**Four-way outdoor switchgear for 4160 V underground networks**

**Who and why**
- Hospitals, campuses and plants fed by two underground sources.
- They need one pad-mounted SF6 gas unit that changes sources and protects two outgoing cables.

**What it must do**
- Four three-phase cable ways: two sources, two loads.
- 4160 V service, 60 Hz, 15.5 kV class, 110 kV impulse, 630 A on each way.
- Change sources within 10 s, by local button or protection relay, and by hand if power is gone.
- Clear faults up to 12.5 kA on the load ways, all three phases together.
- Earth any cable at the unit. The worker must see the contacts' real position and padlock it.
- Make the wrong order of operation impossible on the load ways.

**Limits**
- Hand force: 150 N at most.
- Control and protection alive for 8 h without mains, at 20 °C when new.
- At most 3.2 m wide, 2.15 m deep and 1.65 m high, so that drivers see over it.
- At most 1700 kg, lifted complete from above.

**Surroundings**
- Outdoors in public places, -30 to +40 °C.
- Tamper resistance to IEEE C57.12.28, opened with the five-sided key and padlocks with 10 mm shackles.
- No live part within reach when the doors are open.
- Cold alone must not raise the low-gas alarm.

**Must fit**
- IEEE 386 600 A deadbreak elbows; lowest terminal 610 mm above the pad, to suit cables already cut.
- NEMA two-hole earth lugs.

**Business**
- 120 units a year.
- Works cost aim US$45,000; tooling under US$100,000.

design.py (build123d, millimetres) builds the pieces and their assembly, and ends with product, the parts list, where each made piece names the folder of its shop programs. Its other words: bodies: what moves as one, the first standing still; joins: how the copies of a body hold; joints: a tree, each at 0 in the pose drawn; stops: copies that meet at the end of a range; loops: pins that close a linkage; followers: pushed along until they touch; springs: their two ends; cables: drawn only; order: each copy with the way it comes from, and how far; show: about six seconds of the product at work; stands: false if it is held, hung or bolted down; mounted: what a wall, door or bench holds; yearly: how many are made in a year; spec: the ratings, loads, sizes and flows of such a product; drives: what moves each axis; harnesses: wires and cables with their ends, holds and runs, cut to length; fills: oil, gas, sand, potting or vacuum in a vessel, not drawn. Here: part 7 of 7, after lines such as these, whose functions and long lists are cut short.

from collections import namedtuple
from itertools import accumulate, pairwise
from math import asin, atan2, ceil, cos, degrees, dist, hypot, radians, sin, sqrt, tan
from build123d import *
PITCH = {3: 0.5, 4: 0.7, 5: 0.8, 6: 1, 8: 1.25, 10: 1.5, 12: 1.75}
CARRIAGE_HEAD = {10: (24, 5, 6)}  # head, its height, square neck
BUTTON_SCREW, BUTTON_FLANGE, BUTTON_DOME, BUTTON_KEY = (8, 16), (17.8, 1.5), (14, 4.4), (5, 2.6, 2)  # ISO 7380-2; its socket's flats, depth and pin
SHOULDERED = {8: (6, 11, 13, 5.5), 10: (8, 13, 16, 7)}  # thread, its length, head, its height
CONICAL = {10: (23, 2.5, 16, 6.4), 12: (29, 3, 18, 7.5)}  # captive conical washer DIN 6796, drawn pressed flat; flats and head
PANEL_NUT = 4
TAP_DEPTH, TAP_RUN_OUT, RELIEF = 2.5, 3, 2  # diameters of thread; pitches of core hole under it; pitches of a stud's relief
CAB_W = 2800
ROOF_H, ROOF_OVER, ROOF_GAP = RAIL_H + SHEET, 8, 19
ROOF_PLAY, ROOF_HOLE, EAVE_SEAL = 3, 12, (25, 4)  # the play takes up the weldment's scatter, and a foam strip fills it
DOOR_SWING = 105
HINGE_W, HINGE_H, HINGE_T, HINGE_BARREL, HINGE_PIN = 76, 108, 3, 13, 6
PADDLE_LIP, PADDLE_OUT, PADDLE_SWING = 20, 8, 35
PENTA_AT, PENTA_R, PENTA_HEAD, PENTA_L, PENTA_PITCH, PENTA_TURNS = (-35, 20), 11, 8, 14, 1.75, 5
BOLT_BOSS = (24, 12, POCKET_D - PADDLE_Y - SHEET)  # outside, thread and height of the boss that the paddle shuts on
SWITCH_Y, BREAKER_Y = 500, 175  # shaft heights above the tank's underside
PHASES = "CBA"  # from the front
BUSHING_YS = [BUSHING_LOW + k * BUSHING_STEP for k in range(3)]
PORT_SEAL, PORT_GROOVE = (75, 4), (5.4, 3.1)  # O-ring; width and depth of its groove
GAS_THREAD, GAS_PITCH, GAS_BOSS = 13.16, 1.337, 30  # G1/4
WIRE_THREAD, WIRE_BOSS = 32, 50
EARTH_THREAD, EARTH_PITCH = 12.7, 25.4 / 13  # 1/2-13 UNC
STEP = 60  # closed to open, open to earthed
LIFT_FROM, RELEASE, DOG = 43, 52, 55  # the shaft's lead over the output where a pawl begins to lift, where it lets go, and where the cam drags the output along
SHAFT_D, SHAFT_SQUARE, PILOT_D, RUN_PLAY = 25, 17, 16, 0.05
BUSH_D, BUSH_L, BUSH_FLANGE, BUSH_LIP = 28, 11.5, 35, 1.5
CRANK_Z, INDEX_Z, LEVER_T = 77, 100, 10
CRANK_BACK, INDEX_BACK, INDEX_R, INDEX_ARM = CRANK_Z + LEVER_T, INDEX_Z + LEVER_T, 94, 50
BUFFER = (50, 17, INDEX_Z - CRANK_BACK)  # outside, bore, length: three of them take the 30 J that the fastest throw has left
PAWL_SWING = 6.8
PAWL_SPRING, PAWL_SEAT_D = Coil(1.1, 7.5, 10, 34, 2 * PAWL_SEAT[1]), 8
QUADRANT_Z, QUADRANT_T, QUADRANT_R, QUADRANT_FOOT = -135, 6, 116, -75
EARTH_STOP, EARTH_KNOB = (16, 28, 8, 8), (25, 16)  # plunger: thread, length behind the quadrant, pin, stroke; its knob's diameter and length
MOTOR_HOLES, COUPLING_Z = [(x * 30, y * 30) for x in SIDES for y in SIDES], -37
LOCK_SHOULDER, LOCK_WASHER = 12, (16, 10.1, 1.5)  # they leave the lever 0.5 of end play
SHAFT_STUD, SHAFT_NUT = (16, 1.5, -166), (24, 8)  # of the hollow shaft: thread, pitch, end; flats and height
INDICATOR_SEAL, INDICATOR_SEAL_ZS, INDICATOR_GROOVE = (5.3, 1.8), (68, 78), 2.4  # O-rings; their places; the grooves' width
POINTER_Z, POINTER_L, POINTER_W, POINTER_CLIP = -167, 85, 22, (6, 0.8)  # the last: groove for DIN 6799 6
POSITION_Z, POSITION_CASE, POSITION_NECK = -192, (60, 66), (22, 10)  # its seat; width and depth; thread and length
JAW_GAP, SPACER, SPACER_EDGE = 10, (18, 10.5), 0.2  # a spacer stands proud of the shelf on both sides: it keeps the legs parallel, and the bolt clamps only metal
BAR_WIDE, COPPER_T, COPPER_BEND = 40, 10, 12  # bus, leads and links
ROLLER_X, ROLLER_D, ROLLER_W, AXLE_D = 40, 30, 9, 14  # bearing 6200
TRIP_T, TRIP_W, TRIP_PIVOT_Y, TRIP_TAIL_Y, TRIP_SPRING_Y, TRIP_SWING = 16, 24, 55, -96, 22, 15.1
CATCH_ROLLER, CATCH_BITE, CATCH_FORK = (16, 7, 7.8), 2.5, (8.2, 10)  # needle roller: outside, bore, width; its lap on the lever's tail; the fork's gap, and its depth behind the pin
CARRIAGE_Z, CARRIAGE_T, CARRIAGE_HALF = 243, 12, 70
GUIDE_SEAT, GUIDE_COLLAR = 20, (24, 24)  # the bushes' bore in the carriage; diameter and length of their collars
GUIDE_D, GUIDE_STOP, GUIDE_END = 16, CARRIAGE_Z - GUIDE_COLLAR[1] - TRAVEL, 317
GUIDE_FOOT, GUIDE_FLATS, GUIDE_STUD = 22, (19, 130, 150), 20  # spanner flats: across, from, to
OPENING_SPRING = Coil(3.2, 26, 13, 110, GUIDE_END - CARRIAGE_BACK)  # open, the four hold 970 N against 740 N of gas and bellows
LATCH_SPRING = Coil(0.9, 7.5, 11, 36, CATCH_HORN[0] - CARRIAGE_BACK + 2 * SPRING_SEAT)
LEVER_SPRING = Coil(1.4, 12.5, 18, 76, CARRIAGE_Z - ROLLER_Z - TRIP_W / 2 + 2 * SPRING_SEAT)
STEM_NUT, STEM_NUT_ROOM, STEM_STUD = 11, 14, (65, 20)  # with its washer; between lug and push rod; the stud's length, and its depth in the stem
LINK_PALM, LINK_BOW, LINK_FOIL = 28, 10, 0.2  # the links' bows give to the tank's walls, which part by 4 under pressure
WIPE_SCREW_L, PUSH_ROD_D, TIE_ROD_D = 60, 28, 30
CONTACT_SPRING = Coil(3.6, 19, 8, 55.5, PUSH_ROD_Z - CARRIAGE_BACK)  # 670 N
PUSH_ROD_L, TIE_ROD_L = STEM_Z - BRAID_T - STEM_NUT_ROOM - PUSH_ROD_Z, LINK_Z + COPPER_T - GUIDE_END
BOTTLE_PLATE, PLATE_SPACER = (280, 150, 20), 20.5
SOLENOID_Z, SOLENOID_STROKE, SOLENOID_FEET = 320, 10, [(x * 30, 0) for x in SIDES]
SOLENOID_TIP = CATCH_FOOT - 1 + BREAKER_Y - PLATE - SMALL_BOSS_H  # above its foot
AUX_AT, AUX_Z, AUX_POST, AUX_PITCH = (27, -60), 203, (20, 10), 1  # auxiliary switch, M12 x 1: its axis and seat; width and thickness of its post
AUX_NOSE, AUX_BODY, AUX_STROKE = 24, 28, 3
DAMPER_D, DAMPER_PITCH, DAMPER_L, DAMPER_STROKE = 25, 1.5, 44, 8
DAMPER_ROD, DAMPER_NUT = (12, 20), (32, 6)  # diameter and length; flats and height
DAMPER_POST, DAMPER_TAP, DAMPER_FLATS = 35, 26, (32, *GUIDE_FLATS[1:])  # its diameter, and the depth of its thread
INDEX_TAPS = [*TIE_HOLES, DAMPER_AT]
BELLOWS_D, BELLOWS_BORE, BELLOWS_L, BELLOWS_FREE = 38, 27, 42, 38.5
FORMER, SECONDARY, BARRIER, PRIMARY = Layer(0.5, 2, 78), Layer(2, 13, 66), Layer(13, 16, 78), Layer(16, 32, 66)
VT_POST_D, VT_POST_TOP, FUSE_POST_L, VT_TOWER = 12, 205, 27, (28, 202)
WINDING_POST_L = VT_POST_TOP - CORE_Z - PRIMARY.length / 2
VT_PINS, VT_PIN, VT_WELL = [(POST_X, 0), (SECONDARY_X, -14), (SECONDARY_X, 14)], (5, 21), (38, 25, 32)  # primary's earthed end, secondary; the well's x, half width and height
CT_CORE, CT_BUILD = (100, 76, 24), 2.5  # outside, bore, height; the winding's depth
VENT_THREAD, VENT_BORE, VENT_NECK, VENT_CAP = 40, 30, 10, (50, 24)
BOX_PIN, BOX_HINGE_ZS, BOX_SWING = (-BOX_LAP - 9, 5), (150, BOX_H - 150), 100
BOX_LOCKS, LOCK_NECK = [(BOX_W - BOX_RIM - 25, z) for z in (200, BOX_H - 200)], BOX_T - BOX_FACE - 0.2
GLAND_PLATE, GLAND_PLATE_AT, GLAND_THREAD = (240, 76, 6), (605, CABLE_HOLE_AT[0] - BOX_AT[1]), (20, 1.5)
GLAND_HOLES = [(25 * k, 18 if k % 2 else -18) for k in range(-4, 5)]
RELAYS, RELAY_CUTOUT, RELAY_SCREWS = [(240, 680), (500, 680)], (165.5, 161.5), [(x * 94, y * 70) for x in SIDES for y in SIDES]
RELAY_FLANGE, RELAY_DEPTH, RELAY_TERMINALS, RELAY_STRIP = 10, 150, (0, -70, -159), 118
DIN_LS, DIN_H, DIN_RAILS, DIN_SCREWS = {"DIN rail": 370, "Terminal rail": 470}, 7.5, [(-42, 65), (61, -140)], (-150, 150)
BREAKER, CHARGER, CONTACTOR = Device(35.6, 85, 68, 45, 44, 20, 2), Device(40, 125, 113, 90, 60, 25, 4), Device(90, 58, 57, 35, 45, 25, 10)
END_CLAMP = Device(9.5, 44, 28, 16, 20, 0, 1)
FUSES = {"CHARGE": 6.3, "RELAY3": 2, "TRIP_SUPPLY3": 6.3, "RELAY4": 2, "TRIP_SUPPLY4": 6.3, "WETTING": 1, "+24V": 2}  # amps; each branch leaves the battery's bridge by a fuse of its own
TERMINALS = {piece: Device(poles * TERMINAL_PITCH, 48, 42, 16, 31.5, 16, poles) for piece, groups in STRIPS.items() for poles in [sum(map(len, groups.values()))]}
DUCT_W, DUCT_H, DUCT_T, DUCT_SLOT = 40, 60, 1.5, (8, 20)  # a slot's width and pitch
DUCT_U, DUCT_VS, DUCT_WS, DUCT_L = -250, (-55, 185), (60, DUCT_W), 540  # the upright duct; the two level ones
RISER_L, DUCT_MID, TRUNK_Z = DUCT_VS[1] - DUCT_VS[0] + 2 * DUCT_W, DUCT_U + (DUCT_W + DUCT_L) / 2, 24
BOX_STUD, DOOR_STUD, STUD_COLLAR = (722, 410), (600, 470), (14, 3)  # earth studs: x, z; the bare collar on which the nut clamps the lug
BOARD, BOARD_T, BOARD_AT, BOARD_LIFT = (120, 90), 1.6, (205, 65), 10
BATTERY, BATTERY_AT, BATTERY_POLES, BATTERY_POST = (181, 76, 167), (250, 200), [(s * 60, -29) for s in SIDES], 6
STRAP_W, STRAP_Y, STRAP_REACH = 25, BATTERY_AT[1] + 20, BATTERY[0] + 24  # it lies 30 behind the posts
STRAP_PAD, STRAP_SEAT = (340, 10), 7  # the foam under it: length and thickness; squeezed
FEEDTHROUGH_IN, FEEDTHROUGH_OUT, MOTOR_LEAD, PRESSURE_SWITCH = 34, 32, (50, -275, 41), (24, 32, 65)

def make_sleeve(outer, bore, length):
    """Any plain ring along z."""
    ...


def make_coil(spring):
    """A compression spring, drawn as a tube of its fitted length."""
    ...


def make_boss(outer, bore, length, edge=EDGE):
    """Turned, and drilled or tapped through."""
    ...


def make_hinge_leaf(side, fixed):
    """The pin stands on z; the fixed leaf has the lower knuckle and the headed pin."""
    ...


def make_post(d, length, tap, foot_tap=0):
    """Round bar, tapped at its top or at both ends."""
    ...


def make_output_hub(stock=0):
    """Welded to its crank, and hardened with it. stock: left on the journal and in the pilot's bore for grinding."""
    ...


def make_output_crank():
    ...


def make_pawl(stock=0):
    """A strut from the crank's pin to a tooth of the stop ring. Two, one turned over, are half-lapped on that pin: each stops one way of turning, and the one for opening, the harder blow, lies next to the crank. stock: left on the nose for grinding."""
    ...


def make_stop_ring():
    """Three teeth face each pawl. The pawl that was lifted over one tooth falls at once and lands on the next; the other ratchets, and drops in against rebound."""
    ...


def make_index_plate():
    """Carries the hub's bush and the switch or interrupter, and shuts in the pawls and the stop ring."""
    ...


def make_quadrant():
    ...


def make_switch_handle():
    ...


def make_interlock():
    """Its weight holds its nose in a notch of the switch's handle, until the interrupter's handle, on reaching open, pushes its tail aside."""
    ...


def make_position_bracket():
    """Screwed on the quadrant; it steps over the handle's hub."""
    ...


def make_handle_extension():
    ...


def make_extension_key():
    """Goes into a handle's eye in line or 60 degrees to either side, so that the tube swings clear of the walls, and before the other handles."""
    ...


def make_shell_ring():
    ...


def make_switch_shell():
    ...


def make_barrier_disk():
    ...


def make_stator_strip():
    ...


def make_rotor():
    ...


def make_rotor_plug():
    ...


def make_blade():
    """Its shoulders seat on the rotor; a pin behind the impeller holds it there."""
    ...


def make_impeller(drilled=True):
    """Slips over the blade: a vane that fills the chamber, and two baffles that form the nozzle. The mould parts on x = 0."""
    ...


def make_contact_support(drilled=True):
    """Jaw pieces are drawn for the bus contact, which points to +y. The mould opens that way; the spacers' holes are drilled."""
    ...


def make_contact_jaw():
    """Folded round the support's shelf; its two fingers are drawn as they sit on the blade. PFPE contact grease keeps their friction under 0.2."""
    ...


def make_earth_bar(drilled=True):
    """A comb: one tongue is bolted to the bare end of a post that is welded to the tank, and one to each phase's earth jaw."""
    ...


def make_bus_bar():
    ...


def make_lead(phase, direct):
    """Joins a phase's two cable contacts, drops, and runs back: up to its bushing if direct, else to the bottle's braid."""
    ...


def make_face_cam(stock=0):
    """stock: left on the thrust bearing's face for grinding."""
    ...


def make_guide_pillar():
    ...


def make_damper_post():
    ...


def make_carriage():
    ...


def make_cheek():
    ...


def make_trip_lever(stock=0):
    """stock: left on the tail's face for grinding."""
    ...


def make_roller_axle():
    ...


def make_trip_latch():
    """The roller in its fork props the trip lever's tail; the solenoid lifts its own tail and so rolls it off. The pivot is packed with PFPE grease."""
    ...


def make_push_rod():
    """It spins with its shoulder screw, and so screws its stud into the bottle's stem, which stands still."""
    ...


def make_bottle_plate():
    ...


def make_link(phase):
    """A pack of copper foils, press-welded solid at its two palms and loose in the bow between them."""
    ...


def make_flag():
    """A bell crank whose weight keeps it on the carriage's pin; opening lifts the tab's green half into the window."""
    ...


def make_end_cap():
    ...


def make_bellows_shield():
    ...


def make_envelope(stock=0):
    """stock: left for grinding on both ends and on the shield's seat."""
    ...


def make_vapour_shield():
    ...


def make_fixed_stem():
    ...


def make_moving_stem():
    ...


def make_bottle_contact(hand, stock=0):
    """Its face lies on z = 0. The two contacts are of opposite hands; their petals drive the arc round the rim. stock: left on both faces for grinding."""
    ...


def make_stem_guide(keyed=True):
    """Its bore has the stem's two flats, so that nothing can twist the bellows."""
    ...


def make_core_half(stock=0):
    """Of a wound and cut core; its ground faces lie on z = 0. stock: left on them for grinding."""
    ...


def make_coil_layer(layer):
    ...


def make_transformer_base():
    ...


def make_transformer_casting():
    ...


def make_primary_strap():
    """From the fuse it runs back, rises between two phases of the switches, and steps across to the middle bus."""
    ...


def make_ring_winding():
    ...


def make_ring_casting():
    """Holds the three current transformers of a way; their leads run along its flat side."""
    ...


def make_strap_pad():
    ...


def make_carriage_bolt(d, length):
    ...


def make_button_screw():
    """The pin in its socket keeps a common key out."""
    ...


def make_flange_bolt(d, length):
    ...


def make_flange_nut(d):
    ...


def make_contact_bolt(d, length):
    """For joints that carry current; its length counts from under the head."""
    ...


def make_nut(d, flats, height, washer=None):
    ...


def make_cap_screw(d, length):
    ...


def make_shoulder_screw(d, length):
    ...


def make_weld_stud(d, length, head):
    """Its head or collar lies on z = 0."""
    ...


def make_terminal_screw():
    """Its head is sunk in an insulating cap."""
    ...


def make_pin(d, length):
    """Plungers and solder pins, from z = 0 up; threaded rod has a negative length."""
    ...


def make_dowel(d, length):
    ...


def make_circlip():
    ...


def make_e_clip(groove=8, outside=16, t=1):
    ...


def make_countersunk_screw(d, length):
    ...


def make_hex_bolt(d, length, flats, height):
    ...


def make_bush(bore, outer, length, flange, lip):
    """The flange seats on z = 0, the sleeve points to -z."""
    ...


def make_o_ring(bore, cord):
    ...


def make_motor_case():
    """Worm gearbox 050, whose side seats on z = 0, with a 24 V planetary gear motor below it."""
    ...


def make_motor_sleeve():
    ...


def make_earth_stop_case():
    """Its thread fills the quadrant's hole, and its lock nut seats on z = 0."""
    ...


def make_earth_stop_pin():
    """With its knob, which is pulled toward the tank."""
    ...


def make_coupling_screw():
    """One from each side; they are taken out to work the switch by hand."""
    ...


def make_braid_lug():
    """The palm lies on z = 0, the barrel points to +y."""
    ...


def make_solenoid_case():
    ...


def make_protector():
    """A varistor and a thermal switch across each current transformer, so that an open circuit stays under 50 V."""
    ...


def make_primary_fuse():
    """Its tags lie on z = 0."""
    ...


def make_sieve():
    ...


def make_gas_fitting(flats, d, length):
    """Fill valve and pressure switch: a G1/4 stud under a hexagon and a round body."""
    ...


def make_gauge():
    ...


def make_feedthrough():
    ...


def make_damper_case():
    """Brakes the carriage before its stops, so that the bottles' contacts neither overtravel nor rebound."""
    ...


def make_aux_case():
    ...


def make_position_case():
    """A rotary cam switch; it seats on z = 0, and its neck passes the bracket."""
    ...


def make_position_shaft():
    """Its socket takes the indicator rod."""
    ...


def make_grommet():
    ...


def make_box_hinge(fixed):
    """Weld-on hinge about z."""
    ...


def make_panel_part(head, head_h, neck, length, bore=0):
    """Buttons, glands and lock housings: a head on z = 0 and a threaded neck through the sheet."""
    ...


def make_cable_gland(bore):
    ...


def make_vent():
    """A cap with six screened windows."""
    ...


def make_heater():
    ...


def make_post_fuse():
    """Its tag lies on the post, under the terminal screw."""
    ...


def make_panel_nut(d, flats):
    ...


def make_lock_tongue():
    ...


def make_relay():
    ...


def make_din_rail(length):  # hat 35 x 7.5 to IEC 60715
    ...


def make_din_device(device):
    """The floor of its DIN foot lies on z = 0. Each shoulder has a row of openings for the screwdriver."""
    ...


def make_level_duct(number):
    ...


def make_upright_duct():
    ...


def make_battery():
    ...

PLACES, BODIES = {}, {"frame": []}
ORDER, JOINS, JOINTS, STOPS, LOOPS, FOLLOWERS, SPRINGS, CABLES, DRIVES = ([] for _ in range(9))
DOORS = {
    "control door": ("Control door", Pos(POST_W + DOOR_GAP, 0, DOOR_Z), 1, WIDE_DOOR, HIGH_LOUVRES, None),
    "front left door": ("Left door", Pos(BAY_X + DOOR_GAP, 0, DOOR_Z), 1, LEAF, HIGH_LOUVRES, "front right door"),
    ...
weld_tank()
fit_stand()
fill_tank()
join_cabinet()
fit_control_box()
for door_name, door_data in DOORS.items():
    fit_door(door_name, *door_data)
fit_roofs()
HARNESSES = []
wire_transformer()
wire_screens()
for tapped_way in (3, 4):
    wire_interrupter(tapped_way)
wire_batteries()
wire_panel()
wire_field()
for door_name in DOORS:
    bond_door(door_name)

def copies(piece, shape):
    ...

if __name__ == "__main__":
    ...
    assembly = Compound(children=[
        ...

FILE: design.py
        *copies("Output hub", make_output_hub()),  # Output hub
        *copies("Output crank", make_output_crank()),  # Output crank
        *copies("Pawl", make_pawl()),  # Pawl
        *copies("Pawl spring", make_coil(PAWL_SPRING)),  # Pawl spring
        *copies("Stop ring", make_stop_ring()),  # Stop ring
        *copies("Index plate", make_index_plate()),  # Index plate
        *copies("Quadrant", make_quadrant()),  # Quadrant
        *copies("Switch handle", make_switch_handle()),  # Switch handle
        *copies("Interlock lever", make_interlock()),  # Interlock lever
        *copies("Position bracket", make_position_bracket()),  # Position bracket
        *copies("Handle extension", make_handle_extension()),  # Handle extension
        *copies("Extension key", make_extension_key()),  # Extension key
        *copies("Shell ring", make_shell_ring()),  # Shell ring
        *copies("Switch shell", make_switch_shell()),  # Switch shell
        *copies("Barrier disk", make_barrier_disk()),  # Barrier disk
        *copies("Stator strip", make_stator_strip()),  # Stator strip
        *copies("Rotor", make_rotor()),  # Rotor
        *copies("Rotor plug", make_rotor_plug()),  # Rotor plug
        *copies("Blade", make_blade()),  # Blade
        *copies("Impeller", make_impeller()),  # Impeller
        *copies("Contact support", make_contact_support()),  # Contact support
        *copies("Contact jaw", make_contact_jaw()),  # Contact jaw
        *copies("Jaw spacer", make_boss(*SPACER, JAW_GAP, SPACER_EDGE)),  # Jaw spacer
        *copies("Earth bar", make_earth_bar()),  # Earth bar
        *copies("Bus bar", make_bus_bar()),  # Bus bar
        *copies("Direct lead A", make_lead(2, direct=True)),  # Direct lead A
        *copies("Direct lead B", make_lead(1, direct=True)),  # Direct lead B
        *copies("Direct lead C", make_lead(0, direct=True)),  # Direct lead C
        *copies("Bottle lead A", make_lead(2, direct=False)),  # Bottle lead A
        *copies("Bottle lead B", make_lead(1, direct=False)),  # Bottle lead B
        *copies("Bottle lead C", make_lead(0, direct=False)),  # Bottle lead C
        *copies("Face cam", make_face_cam()),  # Face cam
        *copies("Guide pillar", make_guide_pillar()),  # Guide pillar
        *copies("Damper post", make_damper_post()),  # Damper post
        *copies("Carriage", make_carriage()),  # Carriage
        *copies("Cheek", make_cheek()),  # Cheek
        *copies("Trip lever", make_trip_lever()),  # Trip lever
        *copies("Roller axle", make_roller_axle()),  # Roller axle
        *copies("Trip latch", make_trip_latch()),  # Trip latch
        *copies("Opening spring", make_coil(OPENING_SPRING)),  # Opening spring
        *copies("Contact spring", make_coil(CONTACT_SPRING)),  # Contact spring
        *copies("Latch spring", make_coil(LATCH_SPRING)),  # Latch spring
        *copies("Lever spring", make_coil(LEVER_SPRING)),  # Lever spring
        *copies("Push rod", make_push_rod()),  # Push rod
        *copies("Tie rod", make_post(TIE_ROD_D, TIE_ROD_L, 10, 10)),  # Tie rod
        *copies("Bottle plate", make_bottle_plate()),  # Bottle plate
        *copies("Plate spacer", make_boss(*SPACER, PLATE_SPACER, SPACER_EDGE)),  # Plate spacer
        *copies("Link A", make_link(2)),  # Link A
        *copies("Link B", make_link(1)),  # Link B
        *copies("Link C", make_link(0)),  # Link C
        *copies("Flag", make_flag()),  # Flag
        *copies("End cap", make_end_cap()),  # End cap
        *copies("Bellows", make_sleeve(BELLOWS_D, BELLOWS_BORE, BELLOWS_L)),  # Bellows
        *copies("Bellows shield", make_bellows_shield()),  # Bellows shield
        *copies("Envelope", make_envelope()),  # Envelope
        *copies("Vapour shield", make_vapour_shield()),  # Vapour shield
        *copies("Fixed stem", make_fixed_stem()),  # Fixed stem
        *copies("Moving stem", make_moving_stem()),  # Moving stem
        *copies("Fixed contact", make_bottle_contact(-1)),  # Fixed contact
        *copies("Moving contact", make_bottle_contact(1)),  # Moving contact
        *copies("Stem guide", make_stem_guide()),  # Stem guide
        *copies("Core half", make_core_half()),  # Core half
        *copies("Coil former", make_coil_layer(FORMER)),  # Coil former
        *copies("Secondary winding", make_coil_layer(SECONDARY)),  # Secondary winding
        *copies("Winding barrier", make_coil_layer(BARRIER)),  # Winding barrier
        *copies("Primary winding", make_coil_layer(PRIMARY)),  # Primary winding
        *copies("Winding post", make_post(VT_POST_D, WINDING_POST_L, 6)),  # Winding post
        *copies("Fuse post", make_post(VT_POST_D, FUSE_POST_L, 6)),  # Fuse post
        *copies("Solder pin", make_pin(*VT_PIN)),  # Solder pin
        *copies("Transformer base", make_transformer_base()),  # Transformer base
        *copies("Transformer casting", make_transformer_casting()),  # Transformer casting
        *copies("Primary strap", make_primary_strap()),  # Primary strap
        *copies("Ring core", make_sleeve(*CT_CORE)),  # Ring core
        *copies("Ring winding", make_ring_winding()),  # Ring winding
        *copies("Ring casting", make_ring_casting()),  # Ring casting
        *copies("Button screw M8x16", make_button_screw()),  # Button screw M8x16
        *copies("Nut M6", make_flange_nut(6)),  # Nut M6
        *copies("Nut M8", make_flange_nut(8)),  # Nut M8
        *copies("Grommet", make_grommet()),  # Grommet
        *copies("Box hinge pin", make_box_hinge(fixed=True)),  # Box hinge pin
        *copies("Box hinge barrel", make_box_hinge(fixed=False)),  # Box hinge barrel
        *copies("Protection relay", make_relay()),  # Protection relay
        *copies("DIN rail", make_din_rail(DIN_LS["DIN rail"])),  # DIN rail
        *copies("Terminal rail", make_din_rail(DIN_LS["Terminal rail"])),  # Terminal rail
        *copies("End clamp", make_din_device(END_CLAMP)),  # End clamp
        *copies("Motor breaker", make_din_device(BREAKER)),  # Motor breaker
        *copies("Breaker", make_din_device(BREAKER)),  # Breaker
        *copies("Charger", make_din_device(CHARGER)),  # Charger
        *copies("Contactor", make_din_device(CONTACTOR)),  # Contactor
        *copies("Fuse terminals", make_din_device(TERMINALS["Fuse terminals"])),  # Fuse terminals
        *copies("Common terminals", make_din_device(TERMINALS["Common terminals"])),  # Common terminals
        *copies("Test terminals", make_din_device(TERMINALS["Test terminals"])),  # Test terminals
        *copies("Sensor terminals", make_din_device(TERMINALS["Sensor terminals"])),  # Sensor terminals
        *copies("Terminal block", make_din_device(TERMINALS["Terminal block"])),  # Terminal block
        *copies("Lower duct", make_level_duct(0)),  # Lower duct
        *copies("Upper duct", make_level_duct(1)),  # Upper duct
        *copies("Upright duct", make_upright_duct()),  # Upright duct
        *copies("Battery", make_battery()),  # Battery
        *copies("Battery fuse", make_post_fuse()),  # Battery fuse
        *copies("Terminal screw", make_terminal_screw()),  # Terminal screw
        *copies("Strap pad", make_strap_pad()),  # Strap pad
        *copies("Weld bolt M8x30", make_weld_stud(8, -30, (18, 2))),  # Weld bolt M8x30
        *copies("Vent", make_vent()),  # Vent
        *copies("Vent nut", make_panel_nut(VENT_THREAD, 46)),  # Vent nut
        *copies("Heater", make_heater()),  # Heater
        *copies("Board standoff", make_sleeve(4.2, 3, BOARD_LIFT)),  # Board standoff
        *copies("Bolt M10x20", make_flange_bolt(10, 20)),  # Bolt M10x20
        *copies("Stud M6x16", make_weld_stud(6, STUD_COLLAR[1] + 16, STUD_COLLAR)),  # Stud M6x16
        *copies("Cap screw M6x16", make_cap_screw(6, 16)),  # Cap screw M6x16
        *copies("Cap screw M5x10", make_cap_screw(5, 10)),  # Cap screw M5x10
        *copies("Cap screw M3x6", make_cap_screw(3, 6)),  # Cap screw M3x6
        *copies("Cable gland 11", make_cable_gland(11)),  # Cable gland 11
        *copies("Cable gland 9", make_cable_gland(9)),  # Cable gland 9
        *copies("Cable gland 7", make_cable_gland(7)),  # Cable gland 7
        *copies("Push button", make_panel_part(29, 10, 22, 36)),  # Push button
        *copies("Panel nut", make_panel_nut(22, 27)),  # Panel nut
        *copies("Lock housing", make_panel_part(28, 5, 22, LOCK_NECK, 14)),  # Lock housing
        *copies("Lock tongue", make_lock_tongue()),  # Lock tongue
        *copies("Left hinge post leaf", make_hinge_leaf(-1, fixed=True)),  # Left hinge post leaf
        *copies("Left hinge door leaf", make_hinge_leaf(1, fixed=False)),  # Left hinge door leaf
        *copies("Right hinge post leaf", make_hinge_leaf(1, fixed=True)),  # Right hinge post leaf
        *copies("Right hinge door leaf", make_hinge_leaf(-1, fixed=False)),  # Right hinge door leaf
        *copies("Gear motor case", make_motor_case()),  # Gear motor case
        *copies("Gear motor sleeve", make_motor_sleeve()),  # Gear motor sleeve
        *copies("Coupling screw", make_coupling_screw()),  # Coupling screw
        *copies("Earth stop case", make_earth_stop_case()),  # Earth stop case
        *copies("Earth stop pin", make_earth_stop_pin()),  # Earth stop pin
        *copies("Position switch case", make_position_case()),  # Position switch case
        *copies("Position switch shaft", make_position_shaft()),  # Position switch shaft
        *copies("Trip solenoid case", make_solenoid_case()),  # Trip solenoid case
        *copies("Trip solenoid plunger", make_pin(6, SOLENOID_TIP - 20)),  # Trip solenoid plunger
        *copies("Aux switch case", make_aux_case()),  # Aux switch case
        *copies("Aux switch plunger", make_pin(5, 12)),  # Aux switch plunger
        *copies("Damper case", make_damper_case()),  # Damper case
        *copies("Damper rod", make_pin(*DAMPER_ROD)),  # Damper rod
        *copies("Damper nut", make_nut(DAMPER_D, *DAMPER_NUT)),  # Damper nut
        *copies("CT protector", make_protector()),  # CT protector
        *copies("Primary fuse", make_primary_fuse()),  # Primary fuse
        *copies("Molecular sieve", make_sieve()),  # Molecular sieve
        *copies("Feedthrough", make_feedthrough()),  # Feedthrough
        *copies("Gas gauge", make_gauge()),  # Gas gauge
        *copies("Fill valve", make_gas_fitting(19, 16, 40)),  # Fill valve
        *copies("Pressure switch", make_gas_fitting(*PRESSURE_SWITCH)),  # Pressure switch
        *copies("Braid lug", make_braid_lug()),  # Braid lug
        *copies("Shaft seal", make_o_ring(SHAFT_D, 3)),  # Shaft seal
        *copies("Indicator seal", make_o_ring(*INDICATOR_SEAL)),  # Indicator seal
        *copies("Buffer", make_sleeve(*BUFFER)),  # Buffer
        *copies("Port seal", make_o_ring(*PORT_SEAL)),  # Port seal
        *copies("Shaft bush", make_bush(SHAFT_D, BUSH_D, BUSH_L, BUSH_FLANGE, BUSH_LIP)),  # Shaft bush
        *copies("Guide bush", make_bush(GUIDE_D, GUIDE_SEAT, CARRIAGE_T + GUIDE_COLLAR[1], *GUIDE_COLLAR)),  # Guide bush
        *copies("Thrust bearing seat", make_sleeve(42, 26, 3.5)),  # Thrust bearing seat
        *copies("Thrust bearing race", make_sleeve(42, SHAFT_D, 7.5)),  # Thrust bearing race
        *copies("Cam roller", make_sleeve(ROLLER_D, 10, ROLLER_W)),  # Cam roller
        *copies("Latch roller", make_sleeve(*CATCH_ROLLER)),  # Latch roller
        *copies("Roller circlip", make_circlip()),  # Roller circlip
        *copies("Shaft clip", make_e_clip()),  # Shaft clip
        *copies("Pointer clip", make_e_clip(POINTER_CLIP[0], 12, 0.7)),  # Pointer clip
        *copies("Shim washer", make_sleeve(*LOCK_WASHER)),  # Shim washer
        *copies("Shaft nut", make_nut(SHAFT_STUD[0], *SHAFT_NUT)),  # Shaft nut
        *copies("Stem stud", make_pin(10, -STEM_STUD[0])),  # Stem stud
        *copies("Stem nut", make_nut(10, CONICAL[10][2], STEM_NUT, CONICAL[10][:2])),  # Stem nut
        *copies("Earth bolt", make_hex_bolt(EARTH_THREAD, 25.4, 19, 8)),  # Earth bolt
        *copies("Carriage bolt M10", make_carriage_bolt(10, 25)),  # Carriage bolt M10
        *copies("Nut M10", make_flange_nut(10)),  # Nut M10
        *copies("Bolt M6x16", make_flange_bolt(6, 16)),  # Bolt M6x16
        *copies("Bolt M10x30", make_flange_bolt(10, 30)),  # Bolt M10x30
        *copies("Bolt M10x40", make_flange_bolt(10, 40)),  # Bolt M10x40
        *copies("Bolt M10x50", make_flange_bolt(10, 50)),  # Bolt M10x50
        *copies("Contact bolt M10x35", make_contact_bolt(10, 35)),  # Contact bolt M10x35
        *copies("Contact bolt M10x40", make_contact_bolt(10, 40)),  # Contact bolt M10x40
        *copies("Contact bolt M10x55", make_contact_bolt(10, 55)),  # Contact bolt M10x55
        *copies("Contact bolt M12x35", make_contact_bolt(12, 35)),  # Contact bolt M12x35
        *copies("Cap screw M6x10", make_cap_screw(6, 10)),  # Cap screw M6x10
        *copies("Cap screw M10x20", make_cap_screw(10, 20)),  # Cap screw M10x20
        *copies("Cap screw M10x30", make_cap_screw(10, 30)),  # Cap screw M10x30
        *copies("Nylon screw M6x16", make_cap_screw(6, 16)),  # Nylon screw M6x16
        *copies("Countersunk screw M8x20", make_countersunk_screw(8, 20)),  # Countersunk screw M8x20
        *copies("Shoulder screw 8x4", make_shoulder_screw(8, 4)),  # Shoulder screw 8x4
        *copies("Shoulder screw 8x6", make_shoulder_screw(8, 6)),  # Shoulder screw 8x6
        *copies("Shoulder screw 10x12", make_shoulder_screw(10, LOCK_SHOULDER)),  # Shoulder screw 10x12
        *copies("Shoulder screw 10x60", make_shoulder_screw(10, WIPE_SCREW_L)),  # Shoulder screw 10x60
        *copies("Dowel 4x16", make_dowel(4, 16)),  # Dowel 4x16
        *copies("Dowel 6x28", make_dowel(6, 28)),  # Dowel 6x28
        *copies("Dowel 6x50", make_dowel(6, 50)),  # Dowel 6x50
        *copies("Dowel 7x16", make_dowel(7, 16)),  # Dowel 7x16
        *copies("Dowel 8x16", make_dowel(8, 16)),  # Dowel 8x16
        *copies("Dowel 8x50", make_dowel(8, 50)),  # Dowel 8x50
        *copies("Dowel 8x75", make_dowel(8, 75)),  # Dowel 8x75
        *copies("Dowel 10x28", make_dowel(10, 28)),  # Dowel 10x28
        *copies("Dowel 12x90", make_dowel(12, 90)),  # Dowel 12x90
    ])


# ---------------------------------------------------------------- product
def made(material, finish, names, **more):
    return {name: {"folder": name.lower().replace(" ", "_"), "material": material, "finish": finish, **more} for name in names.split(", ")}


def bought(what, material, finish, grams, *threads, **more):
    return {"bought": what, "material": material, "finish": finish, "grams": grams, **({"threads": list(threads)} if threads else {}), **more}


def thread(male, d, start, end, at=(0, 0), pitch=None):
    return {"male": male, "d": d, "pitch": pitch or PITCH[d], "from": [*at, start], "to": [*at, end]}


def tapped(d, start, end, spots=((0, 0),), pitch=None):
    return [thread(False, d, start, end, at, pitch) for at in spots]


def flange_bolt(d, length, grams):
    return bought(f"hex flange bolt M{d} x {length}, class 8.8, zinc plated, DIN 6921", "steel, class 8.8", ZINC, grams, thread(True, d, -2, -length))


def flange_nut(d, grams):
    return bought(f"serrated flange nut M{d}, DIN 6923, stainless A2", A2, BRIGHT, grams, *tapped(d, 0, d))


GREEN, GREY, ZINC, BRIGHT, BLACK = "#2c3835 paint", "light grey paint", "zinc steel", "stainless steel", "blackened steel"
GALVANISED, MILD, A2, CASE, CASE_GREY = "galvanised steel DX51D", "mild steel S235", "stainless steel 304", "PA6-GF30 V0", "light grey plastic"
DOOR_HINGE = f"bolt-on hinge {HINGE_H} x {HINGE_W} with riveted pin, stainless"
GEAR_MOTOR = "worm gear motor 050, 24 V DC 84 W, 60 N m, 3 rpm, hollow shaft 25, with two positive-opening NC limit switches"
POSITION_SWITCH = "rotary cam switch, 3 positions at 60 degrees, 24 V DC 5 A, IP65"
INDEX_PLUNGER = f"index plunger M{EARTH_STOP[0]} x 1.5 with lock nut and pull knob, pin {EARTH_STOP[2]}, stroke {EARTH_STOP[3]}, spring return, stainless"
SOLENOID, AUX_SWITCH = "push solenoid 24 V DC 120 W pulse duty, 100 N, stroke 10, spring return", "plunger switch M12 x 1, 2 NC, 24 V DC 6 A"
DAMPER = f"sealed hydraulic shock absorber, short type, M{DAMPER_D} x {DAMPER_PITCH}, stroke {DAMPER_STROKE}, 19.6 J, spring return"
THRUST_BEARING, BOX_HINGE, BOX_LOCK = "thrust ball bearing 51105", "weld-on lift-off hinge 80 x 16", "quarter-turn lock 22 mm, slotted, IP66"
GAS_STUD = thread(True, GAS_THREAD, 0, -11, pitch=GAS_PITCH)

PIECES = {
    **made(GALVANISED, GREEN, "Left corner post, Right corner post, Plain corner post, Front centre post, Rear centre post, Control sill, Switch sill, Control header, Switch header"),
    **made(GALVANISED, GREEN, "Side panel, Rear panel, Partition, Stiffener, Left roof, Right roof, Gutter, Stop strip, Strike strip, Meeting strip, Box rail, Cable tray"),
    **made(GALVANISED, GREEN, "Control door, Left door, Right door, Louvre baffle, Handle pocket, Paddle"),
    **made(MILD, GREEN, "Lifting eye, Stay socket, Stay track, Cleat, Bolt shroud, Padlock staple, Bar lug"),
    **made(MILD, GREEN, "Left roof rail, Right roof rail, Side roof rail, Gutter lug, Hinge bar"),
    **made("structural steel S355", GREEN, "Base beam"),
    **made(MILD, GREEN, "Bolt boss", threads=tapped(BOLT_BOSS[1], 0, BOLT_BOSS[2])),
    **made(A2, BRIGHT, "Penta bolt", threads=[thread(True, BOLT_BOSS[1], 0, -PENTA_L)]),
    **made(A2, BRIGHT, "Door stay, Latch shaft, Latch crank, Latch bar"),
    **made("structural steel S355", GREY, "Tank trough, Tank front, Tank rear, Tank lid, Tank rib, Leg rib, Front rib, Rear rib"),
    **made(MILD, GREY, "Operator pillar, Quadrant post, Flag post, Aux post, Gauge guard, Handle peg, Transformer pad, Solenoid pad, Sieve pad, Foot boss M6, Foot boss M10"),
    **made("steel DC01", GREY, "Floor wire rail, Wall wire rail, Upright wire rail"),
    **made(A2, BRIGHT, "Shaft gland, Gas boss, Wire boss, Earth boss, Parking stand, Port seat, Bushing plate, Operating shaft, Switch shaft, Indicator rod, Position bracket, Earth post, Shim"),
    **made(MILD, ZINC, "Leg, Right skid, Left skid, Cross tie, Pad bracket, Quadrant, Interlock lever, Transformer base"),
    **made("structural steel S355", ZINC, "Carriage, Cheek"),
    **made("alloy steel 42CrMo4", ZINC, "Output hub, Output crank"),
    **made("alloy steel 42CrMo4", BLACK, "Release cam, Pawl, Stop ring, Face cam, Trip lever, Trip latch, Roller axle"),
    **made("structural steel S355", ZINC, "Index plate", threads=tapped(10, 0, LEVER_T, INDEX_TAPS)),
    **made("structural steel S355", ZINC, "Damper post", threads=[thread(True, 10, INDEX_BACK, INDEX_Z), thread(False, DAMPER_D, GUIDE_STOP, GUIDE_STOP - DAMPER_TAP, pitch=DAMPER_PITCH)]),
    **made(A2, BRIGHT, "Guide pillar", threads=[thread(True, 10, INDEX_BACK, INDEX_Z), thread(True, 10, GUIDE_END, GUIDE_END + GUIDE_STUD)]),
    **made("spring steel", BLACK, "Operator spring, Pawl spring, Opening spring, Contact spring, Latch spring, Lever spring"),
    **made(MILD, "#c0281e paint", "Switch handle, Handle extension, Extension key, Flag"),
    **made(MILD, "yellow paint", "Pointer"),
    **made("copper ETP", "silver", "Bushing rod, Blade, Earth bar, Bus bar, Primary strap"),
    **made("copper ETP", "silver", "Direct lead A, Direct lead B, Direct lead C, Bottle lead A, Bottle lead B, Bottle lead C"),
    **made("copper ETP", "tin", "Earth pad, Earth bus, Solder pin"),
    **made("copper CuCr1Zr", "silver", "Contact jaw"),
    **made("brass C360", "tin", "Winding post, Fuse post"),
    **made("brass C360", "silver", "Jaw spacer, Plate spacer"),
    **made("brass C360", "brass", "Voltage screen"),
    **made("cast epoxy", "#7a3b26 plastic", "Bushing, Sensing bushing, Transformer casting, Ring casting"),
    **made("PC", "clear", "Window, Switch shell"),
    **made("aluminium 6061-T6", "aluminium", "Shell ring"),
    **made("aluminium 7075-T6", "aluminium", "Rotor plug"),
    **made("G10 laminate", "#b9c48a plastic", "Barrier disk, Stator strip, Bottle plate, Push rod"),
    **made("G10 laminate", "#b9c48a plastic", "Tie rod", threads=[thread(False, 10, 0, 10 * TAP_DEPTH), thread(False, 10, TIE_ROD_L, TIE_ROD_L - 10 * TAP_DEPTH)]),
    **made("filament-wound GRP", "#b9c48a plastic", "Rotor"),
    **made("PBT-GF30 V0", "white plastic", "Impeller"),
    **made("BMC", "#8c2f24 plastic", "Contact support"),
    **made("stainless steel 304L", BRIGHT, "End cap, Bellows shield"),
    **made("stainless steel 316L", BRIGHT, "Bellows"),
    **made("ceramic Al2O3", "white plastic", "Envelope"),
    **made("copper OFHC", "copper", "Vapour shield"),
    **made("copper OFHC", "silver", "Fixed stem, Moving stem"),
    **made("copper-chromium contact", "copper", "Fixed contact, Moving contact"),
    **made("PA6", "white plastic", "Stem guide"),
    **made("grain-oriented electrical steel", "steel", "Core half, Ring core"),
    **made("copper winding", "copper", "Primary winding, Secondary winding, Ring winding"),
    **made("insulation winding", "#d8c9a0 plastic", "Coil former, Winding barrier"),

    **made("steel DC01", GREY, "Box wrapper, Box side, Box rim, Box door, Battery tray, Loom bracket"),
    **made(MILD, GREY, "Box stay track, Box stay socket, Box hanger"),
    **made(MILD, GREY, "Gland plate", threads=tapped(GLAND_THREAD[0], 0, GLAND_PLATE[2], GLAND_HOLES, GLAND_THREAD[1])),
    **made(GALVANISED, ZINC, "Back plate"),
    **made(GALVANISED, "black plastic", "Battery strap"),
    **made("foam", "black rubber", "Box gasket"),  # soft closed-cell grade 2A0 of ASTM D1056: 15 kPa at most at a squeeze of 25%
    **made("FR4", "green plastic", "Control board"),
    **{f"{side} hinge {leaf} leaf": bought(f"{DOOR_HINGE}, {side.lower()} hand", A2, GREEN, grams) for side in ("Left", "Right") for leaf, grams in (("post", 150), ("door", 120))},
    "Gear motor case": bought(GEAR_MOTOR, "aluminium A380 with steel gears", "dark grey paint", 6000, *tapped(8, 0, 16, MOTOR_HOLES)),
    "Gear motor sleeve": bought(GEAR_MOTOR, "steel C45", "steel", 400),
    "Coupling screw": bought("star knob screw M8 x 12, class 8.8", "steel, class 8.8", "black plastic", 26, thread(True, 8, -2, -12)),
    "Earth stop case": bought(INDEX_PLUNGER, A2, BRIGHT, 59, thread(True, EARTH_STOP[0], 0, -QUADRANT_T, pitch=1.5)),
    "Earth stop pin": bought(INDEX_PLUNGER, A2, "black plastic", 28),
    "Position switch case": bought(POSITION_SWITCH, CASE, "black plastic", 220, thread(True, POSITION_NECK[0], 0, -POSITION_NECK[1], pitch=1.5)),
    "Position switch shaft": bought(POSITION_SWITCH, A2, BRIGHT, 50),
    "Trip solenoid case": bought(SOLENOID, "steel with copper coil", ZINC, 420),
    "Trip solenoid plunger": bought(SOLENOID, "steel", ZINC, 7),
    "Aux switch case": bought(AUX_SWITCH, "brass", "chrome", 35, thread(True, 12, 0, AUX_NOSE, pitch=AUX_PITCH)),
    "Aux switch plunger": bought(AUX_SWITCH, A2, BRIGHT, 2),
    "Damper case": bought(DAMPER, "steel", ZINC, 95, thread(True, DAMPER_D, 0, -DAMPER_L, pitch=DAMPER_PITCH)),
    "Damper rod": bought(DAMPER, "hardened steel", "chrome", 17),
    "Damper nut": bought(f"lock nut M{DAMPER_D} x {DAMPER_PITCH}, zinc plated", "steel", ZINC, 18, *tapped(DAMPER_D, 0, DAMPER_NUT[1], pitch=DAMPER_PITCH)),
    "CT protector": bought("open-circuit protector for three 1 A current transformers, clamps at 50 V peak and then shorts, 25 A for 1 s, screw terminals", "PA6-GF30 V0 on a steel foot", "black plastic", 170),
    "Primary fuse": bought("transformer fuse 2.75 kV 2 A, with bolted tags", "ceramic steatite", "white plastic", 95),
    "Molecular sieve": bought("molecular sieve 13X, bag in a mesh holder", "PP with zeolite", "white plastic", 800),
    "Feedthrough": bought("hermetic feedthrough M32 x 1.5 with sealing ring, 8 pins 250 V 16 A, socket M23", A2, BRIGHT, 280, thread(True, WIRE_THREAD, 0, -16, pitch=1.5)),
    "Gas gauge": bought("pressure gauge 63, 0 to 1.6 bar, G1/4 back entry, hexagon 22 with bonded seal", "brass", "brass", 195, GAS_STUD),
    "Fill valve": bought("self-sealing SF6 fill valve G1/4 with sealing ring and cap", "brass", "brass", 80, GAS_STUD),
    "Pressure switch": bought("pressure switch 0.35 bar, G1/4 with sealing ring, 24 V DC 2 A", "brass", "brass", 220, GAS_STUD),
    **{f"Link {phase}": bought(f"laminated expansion connector {BAR_WIDE} x {COPPER_T} after DIN 46276, foils {LINK_FOIL}, silvered press-welded palms, holes {y - BREAKER_Y} apart, 630 A", "copper", "silver", round(3.57 * (y - BREAKER_Y) + 120))
       for phase, y in zip(PHASES, BUSHING_YS)},
    "Braid lug": bought("compression lug 240 mm2, M10, tinned", "copper", "tin", 160),
    "Shaft seal": {"bought": f"ORING {SHAFT_D}x3", "material": "rubber EPDM"},
    "Indicator seal": {"bought": f"ORING {INDICATOR_SEAL[0]}x{INDICATOR_SEAL[1]}", "material": "rubber EPDM"},
    "Buffer": bought("polyurethane spring ring {} x {} x {}, 90 Shore A".format(*BUFFER), "rubber PU", "#d9a520 plastic", 28),
    "Port seal": {"bought": f"ORING {PORT_SEAL[0]}x{PORT_SEAL[1]}", "material": "rubber EPDM"},
    "Shaft bush": bought("flanged plain bush 25 x 28 x 11.5, PTFE-lined bronze", "phosphor bronze", "bronze", 16),
    "Guide bush": bought("flanged guide bush 16 x 20 x 36, self-lubricating bronze", "phosphor bronze", "bronze", 65),
    "Thrust bearing seat": bought(THRUST_BEARING, "bearing steel 100Cr6", "steel", 22),
    "Thrust bearing race": bought(THRUST_BEARING, "bearing steel 100Cr6", "steel", 37),
    "Cam roller": {"bought": "BEARING 6200"},
    "Roller circlip": bought("circlip DIN 471 10 x 1", "spring steel", BLACK, 0.4, flexible=True),
    "Shaft clip": {"bought": "DIN6799 8"},
    "Pointer clip": {"bought": f"DIN6799 {POINTER_CLIP[0]}"},
    "Latch roller": bought("needle support roller RSTO 5, 7 x 16 x 7.8, with PFPE grease", "bearing steel 100Cr6", "steel", 8.5),
    "Shim washer": bought("shim washer 10 x 16 x 1.5, DIN 988, stainless", A2, BRIGHT, 1.4),
    "Shaft nut": bought("thin nut M16 x 1.5, ISO 8675, with locking patch, stainless A2", A2, BRIGHT, 18, *tapped(SHAFT_STUD[0], 0, SHAFT_NUT[1], pitch=SHAFT_STUD[1])),
    "Stem stud": {"bought": f"ROD M10x{STEM_STUD[0]}"},
    "Stem nut": bought("hex nut M10 with captive conical washer, class 8, zinc plated", "steel, class 8", ZINC, 17, *tapped(10, 0, STEM_NUT)),
    **{f"Contact bolt M{d}x{length}": bought(f"hex bolt M{d} x {length} with captive conical washer, class 8.8, zinc plated", "steel, class 8.8", ZINC, grams, thread(True, d, -2, CONICAL[d][1] - length))
       for d, length, grams in ((10, 35, 37), (10, 40, 40), (10, 55, 47), (12, 35, 56))},
    "Earth bolt": bought("hex bolt 1/2-13 UNC x 1 in, stainless", A2, BRIGHT, 42, thread(True, EARTH_THREAD, -2, -25.4, pitch=EARTH_PITCH)),
    "Button screw M8x16": bought("flanged button screw M8 x 16, ISO 7380-2, pinned hexagon socket, locking patch, stainless A2", A2, BRIGHT, 10.5, thread(True, 8, -1, -BUTTON_SCREW[1])),
    "Carriage bolt M10": bought("carriage bolt M10 x 25, DIN 603, stainless A2", A2, BRIGHT, 27, thread(True, 10, -CARRIAGE_HEAD[10][2], -25)),
    **{f"Nut M{d}": flange_nut(d, grams) for d, grams in ((6, 3.8), (8, 7.9), (10, 12))},
    **{f"Bolt M{d}x{length}": flange_bolt(d, length, grams) for d, length, grams in ((6, 16, 8), (10, 20, 27), (10, 30, 32), (10, 40, 37), (10, 50, 42))},
    **{name: {"bought": f"ISO4762 {name.split()[-1]}"} for name in PLACES if name.startswith("Cap screw")},
    "Countersunk screw M8x20": {"bought": "ISO10642 M8x20"},
    "Nylon screw M6x16": bought("socket cap screw M6 x 16, PA6-GF30", "PA6-GF30", "white plastic", 1.1, thread(True, 6, 0, -16)),
    **{f"Shoulder screw {d}x{length}": bought(f"shoulder screw {d} x {length}, M{SHOULDERED[d][0]}, ISO 7379, class 12.9", "steel, class 12.9", ZINC, grams, thread(True, SHOULDERED[d][0], 0, -SHOULDERED[d][1]))
       for d, length, grams in ((8, 4, 9), (8, 6, 10), (10, LOCK_SHOULDER, 22), (10, WIPE_SCREW_L, 52))},
    **{name: {"bought": f"dowel pin {name.split()[-1]} m6, hardened and ground, ISO 8734", "material": "hardened steel", "finish": "steel"} for name in PLACES if name.startswith("Dowel")},
    **{f"{side} eave seal": bought(f"self-adhesive soft closed-cell foam strip {EAVE_SEAL[0]} x {EAVE_SEAL[1]}, {metres} m", "foam", "black rubber", round(13 * metres)) for side, metres in (("Left", 4.4), ("Right", 4.9))},
    "Strap pad": bought(f"self-adhesive soft closed-cell foam strip {STRAP_W} x {STRAP_PAD[1]}, {STRAP_PAD[0]} long", "foam", "black rubber", 11),
    "Grommet": bought("open grommet, hole 50, bore 40", "rubber EPDM", "black rubber", 14),
    "Box hinge pin": bought(BOX_HINGE, MILD, GREY, 150),
    "Box hinge barrel": bought(BOX_HINGE, MILD, GREY, 55),
    "Lock housing": bought(BOX_LOCK, "zinc alloy", "chrome", 28, thread(True, 22, 0, -LOCK_NECK, pitch=1.5)),
    "Lock tongue": bought(BOX_LOCK, "steel", ZINC, 42),
    "Push button": bought("push button 22 mm, 1 NO, 24 V DC 5 A, IP65", CASE, "black plastic", 25, thread(True, 22, 0, -14, pitch=1.5)),
    "Panel nut": bought("lock nut M22 x 1.5, nickel-plated brass", "brass", "chrome", 8, *tapped(22, 0, PANEL_NUT, pitch=1.5)),
    **{f"Cable gland {d}": bought(f"cable gland M20 x 1.5, {d - 3} to {d}, nickel-plated brass", "brass", "chrome", 60, thread(True, 20, 0, -10, pitch=1.5)) for d in (7, 9, 11)},
    "Board standoff": {"bought": "STANDOFF M3x10"},
    **{f"{name} duct": bought(f"slotted wiring duct {w} x {DUCT_H} with cover, self-adhesive, {length} long", "PVC", "grey plastic", round((w + DUCT_H) * length / 300))
       for name, w, length in (("Lower", DUCT_WS[0], DUCT_L), ("Upper", DUCT_WS[1], DUCT_L), ("Upright", DUCT_W, RISER_L))},
    "Stud M6x16": bought("earthing weld stud M6 x 16 with contact collar, capped for painting, stainless", A2, BRIGHT, 7, thread(True, 6, STUD_COLLAR[1], STUD_COLLAR[1] + 16)),
    "Weld bolt M8x30": bought("projection weld bolt M8 x 30, DIN 34817", "cold-heading steel C10C", ZINC, 15, thread(True, 8, -2, -30)),
    "Protection relay": bought("feeder protection and transfer relay 4U, 24 V DC 15 W, with low-energy voltage inputs, panel mounting", "PC V0 with boards", "#24406e plastic", 2680, *tapped(5, 0, RELAY_FLANGE - 1, RELAY_SCREWS)),
    **{name: bought(f"DIN rail 35 x 7.5, {length} long", MILD, ZINC, round(length / 3)) for name, length in DIN_LS.items()},
    "End clamp": bought("screw end clamp for DIN rail 35", CASE, CASE_GREY, 14),
    "Breaker": bought("circuit breaker 2-pole C10 250 V AC", CASE, CASE_GREY, 135),
    "Motor breaker": bought("circuit breaker 2-pole C4, 60 V DC a pole", CASE, CASE_GREY, 135),
    "Charger": bought("rail battery charger 120 V AC to 24 V 5 A 120 W, temperature-compensated float", CASE, CASE_GREY, 430),
    "Contactor": bought("reversing contactor pair, interlocked and prewired, 24 V DC coils 3 W, DC-3 9 A", CASE, CASE_GREY, 480),
    "Fuse terminals": bought(f"rail terminals 4 mm2 on one bridge: 7 with slow fuses 5 x 20 of {', '.join(map(str, FUSES.values()))} A, 2 feed-through", CASE, CASE_GREY, 120),
    "Common terminals": bought("rail terminals 4 mm2 32 A: 7 bridged, 7 bridged rail-earthing PE terminals, 8 feed-through", CASE, CASE_GREY, 230),
    "Test terminals": bought("rail test terminals 4 mm2 for current transformers: 2 sets of 4 that short before they part, 8 knife disconnects", CASE, CASE_GREY, 200),
    "Sensor terminals": bought("rail divider module for capacitive sensors: 6 low arms of 44 nF with surge suppressors, each trimmed to 1250:1, rail-earthing screen clamps", CASE, CASE_GREY, 90),
    "Terminal block": bought("rail terminals 4 mm2 32 A with end cover: 14 feed-through, 1 rail-earthing PE terminal", CASE, CASE_GREY, 130),
    "Heater": bought("touch-safe PTC enclosure heater 120 V 50 W, class II, with thermostat and thermal fuse", "PPS-GF40 with aluminium core", "black plastic", 300),
    "Vent": bought("enclosure vent M40 x 1.5 with insect screen, 4 cm2 free", CASE, "grey plastic", 40, thread(True, VENT_THREAD, 0, -VENT_NECK, pitch=1.5)),
    "Vent nut": bought("lock nut M40 x 1.5, nickel-plated brass", "brass", "chrome", 20, *tapped(VENT_THREAD, 0, PANEL_NUT, pitch=1.5)),
    "Battery fuse": bought("covered battery post fuse holder M5 with fuse 20 A 32 V DC, breaking 2 kA", CASE, "#c0281e plastic", 22),
    "Terminal screw": bought("battery terminal screw M5 x 10 with insulating cap", A2, "black plastic", 5, thread(True, 5, 0, -10)),
    "Battery": bought("sealed lead-acid battery 12 V 18 Ah", "ABS with lead", "black plastic", 5400, *tapped(5, BATTERY[2] + BATTERY_POST, BATTERY[2] - BATTERY_POST, BATTERY_POLES)),
}

FRONT_DOORS = [name for name in DOORS if "rear" not in name]
LATCHED = [name for name in FRONT_DOORS if not DOORS[name][-1]]


def throw(names, angle):
    """The handles wind their springs; the pawls lift, and the outputs snap after them, while the back pawls ride over a tooth."""
    lags, pawls, back_pawls = ([f"{name} {part}" for name in names] for part in ("lag", "pawl", "back pawl"))
    return [
        *[{"move": {**dict.fromkeys(names, angle - STEP + wound), **dict.fromkeys(lags, -wound), **dict.fromkeys(pawls, lift)}, "seconds": seconds, "steady": True}
          for wound, lift, seconds in ((LIFT_FROM, 0, 0.5), (RELEASE, PAWL_SWING, 0.2))],
        {"move": {**dict.fromkeys(names, angle), **dict.fromkeys(lags, 0), **dict.fromkeys(back_pawls, PAWL_SWING)}, "seconds": 0.2},
        {"move": dict.fromkeys(pawls + back_pawls, 0), "seconds": 0.1},
    ]


product = {
    "name": "Pad-mounted four-way SF6 switchgear, 630 A",
    "yearly": 120,
    "pieces": PIECES,
    "bodies": BODIES,
    "joins": JOINS,
    "joints": JOINTS,
    "stops": STOPS,
    "loops": LOOPS,
    "followers": FOLLOWERS,
    "springs": SPRINGS,
    "drives": DRIVES,
    # Supplies: bus B, 2400 V, through its fuse to the transformer; 120 V 2 A by cable "supply" and Q1 to charger and heater; 24 V 5 A from the charger,
    # and 18 Ah from the batteries through a 20 A fuse on the post, to the bridge under the fuse terminals.
    # Motors, 3.5 A each: a pole of Q2, K1 or K2, cable "motor 1" or "motor 2", which also takes the limit switches to the coils and the board.
    # Trip solenoids, 5 A for 50 ms: a fuse, the relay's trip contact, cable "way 3" or "way 4", the coil, the auxiliary switch, minus. The same cables
    # bring the current transformers, by way of their protectors in the tank, to the test terminals. Relays, 0.65 A each, and the board with its buttons and four coils, 0.3 A: a fuse each.
    # Voltage screens: cable "screens", the divider module, 7.2 V at 15.5 kV to the relays. Position switches: cables "position 1" and "position 2" to the
    # relays. Pressure switch: cable "gas" to the board and the relays. All these are under "harnesses"; here stand the bottles' copper ropes.
    "cables": CABLES,
    "harnesses": HARNESSES,
    "order": ORDER,
    "fills": [{"in": "Tank trough-1", "of": "SF6", "litres": 770}, *[{"in": f"Envelope-{k + 1}", "of": "vacuum", "litres": 0.2} for k in range(len(PLACES["Envelope"]))]],
    "show": [
        {"move": {f"{name} bolt": 360 * PENTA_TURNS for name in LATCHED}, "seconds": 0.5},
        {"move": {f"{name} paddle": PADDLE_SWING for name in LATCHED}, "seconds": 0.3},
        {"move": dict.fromkeys(LATCHED, DOOR_SWING), "seconds": 0.9},
        {"move": {"front left door": DOOR_SWING, "box door": BOX_SWING}, "seconds": 0.9},
        {"move": {"interrupter 4 solenoid": SOLENOID_STROKE}, "seconds": 0.1},
        {"move": {"interrupter 4 trip lever": TRIP_SWING}, "seconds": 0.2},
        *throw(["switch 1", "switch 2", "interrupter 3"], STEP),
        *throw(["switch 3"], STEP),
        *throw(["switch 3"], 2 * STEP),
    ],
    "stands": False,
    "mounted": ["Right skid-1", "Left skid-1", *[f"Pad bracket-{k + 1}" for k in range(len(PLACES["Pad bracket"]))]],
    "spec": {
        "size": [CAB_W + 2 * ROOF_OVER, None, None],
        "grams": 1400000,  # an estimate, with its gas
        "volts": 4160,
        "amps": 630,
        "hz": 60,
        "ka": 12.5,
        "bil_kv": 110,
        "watts_lost": 350,
        "mates": [["Bushing-1", "cone D"], ["Sensing bushing-1", "cone D"], ["Earth pad-1", "NEMA pad 2"], ["Earth bus-1", "NEMA pad 2"], ["DIN rail-1", "DIN rail"],
                  ["Breaker-1", "DIN foot"], ["Box door-1", "22 mm hole"], ["Box wrapper-1", "gland hole M20"]],
        "loads": [{"in": "Tank trough-1", "bar": 1.03}],
    },
}
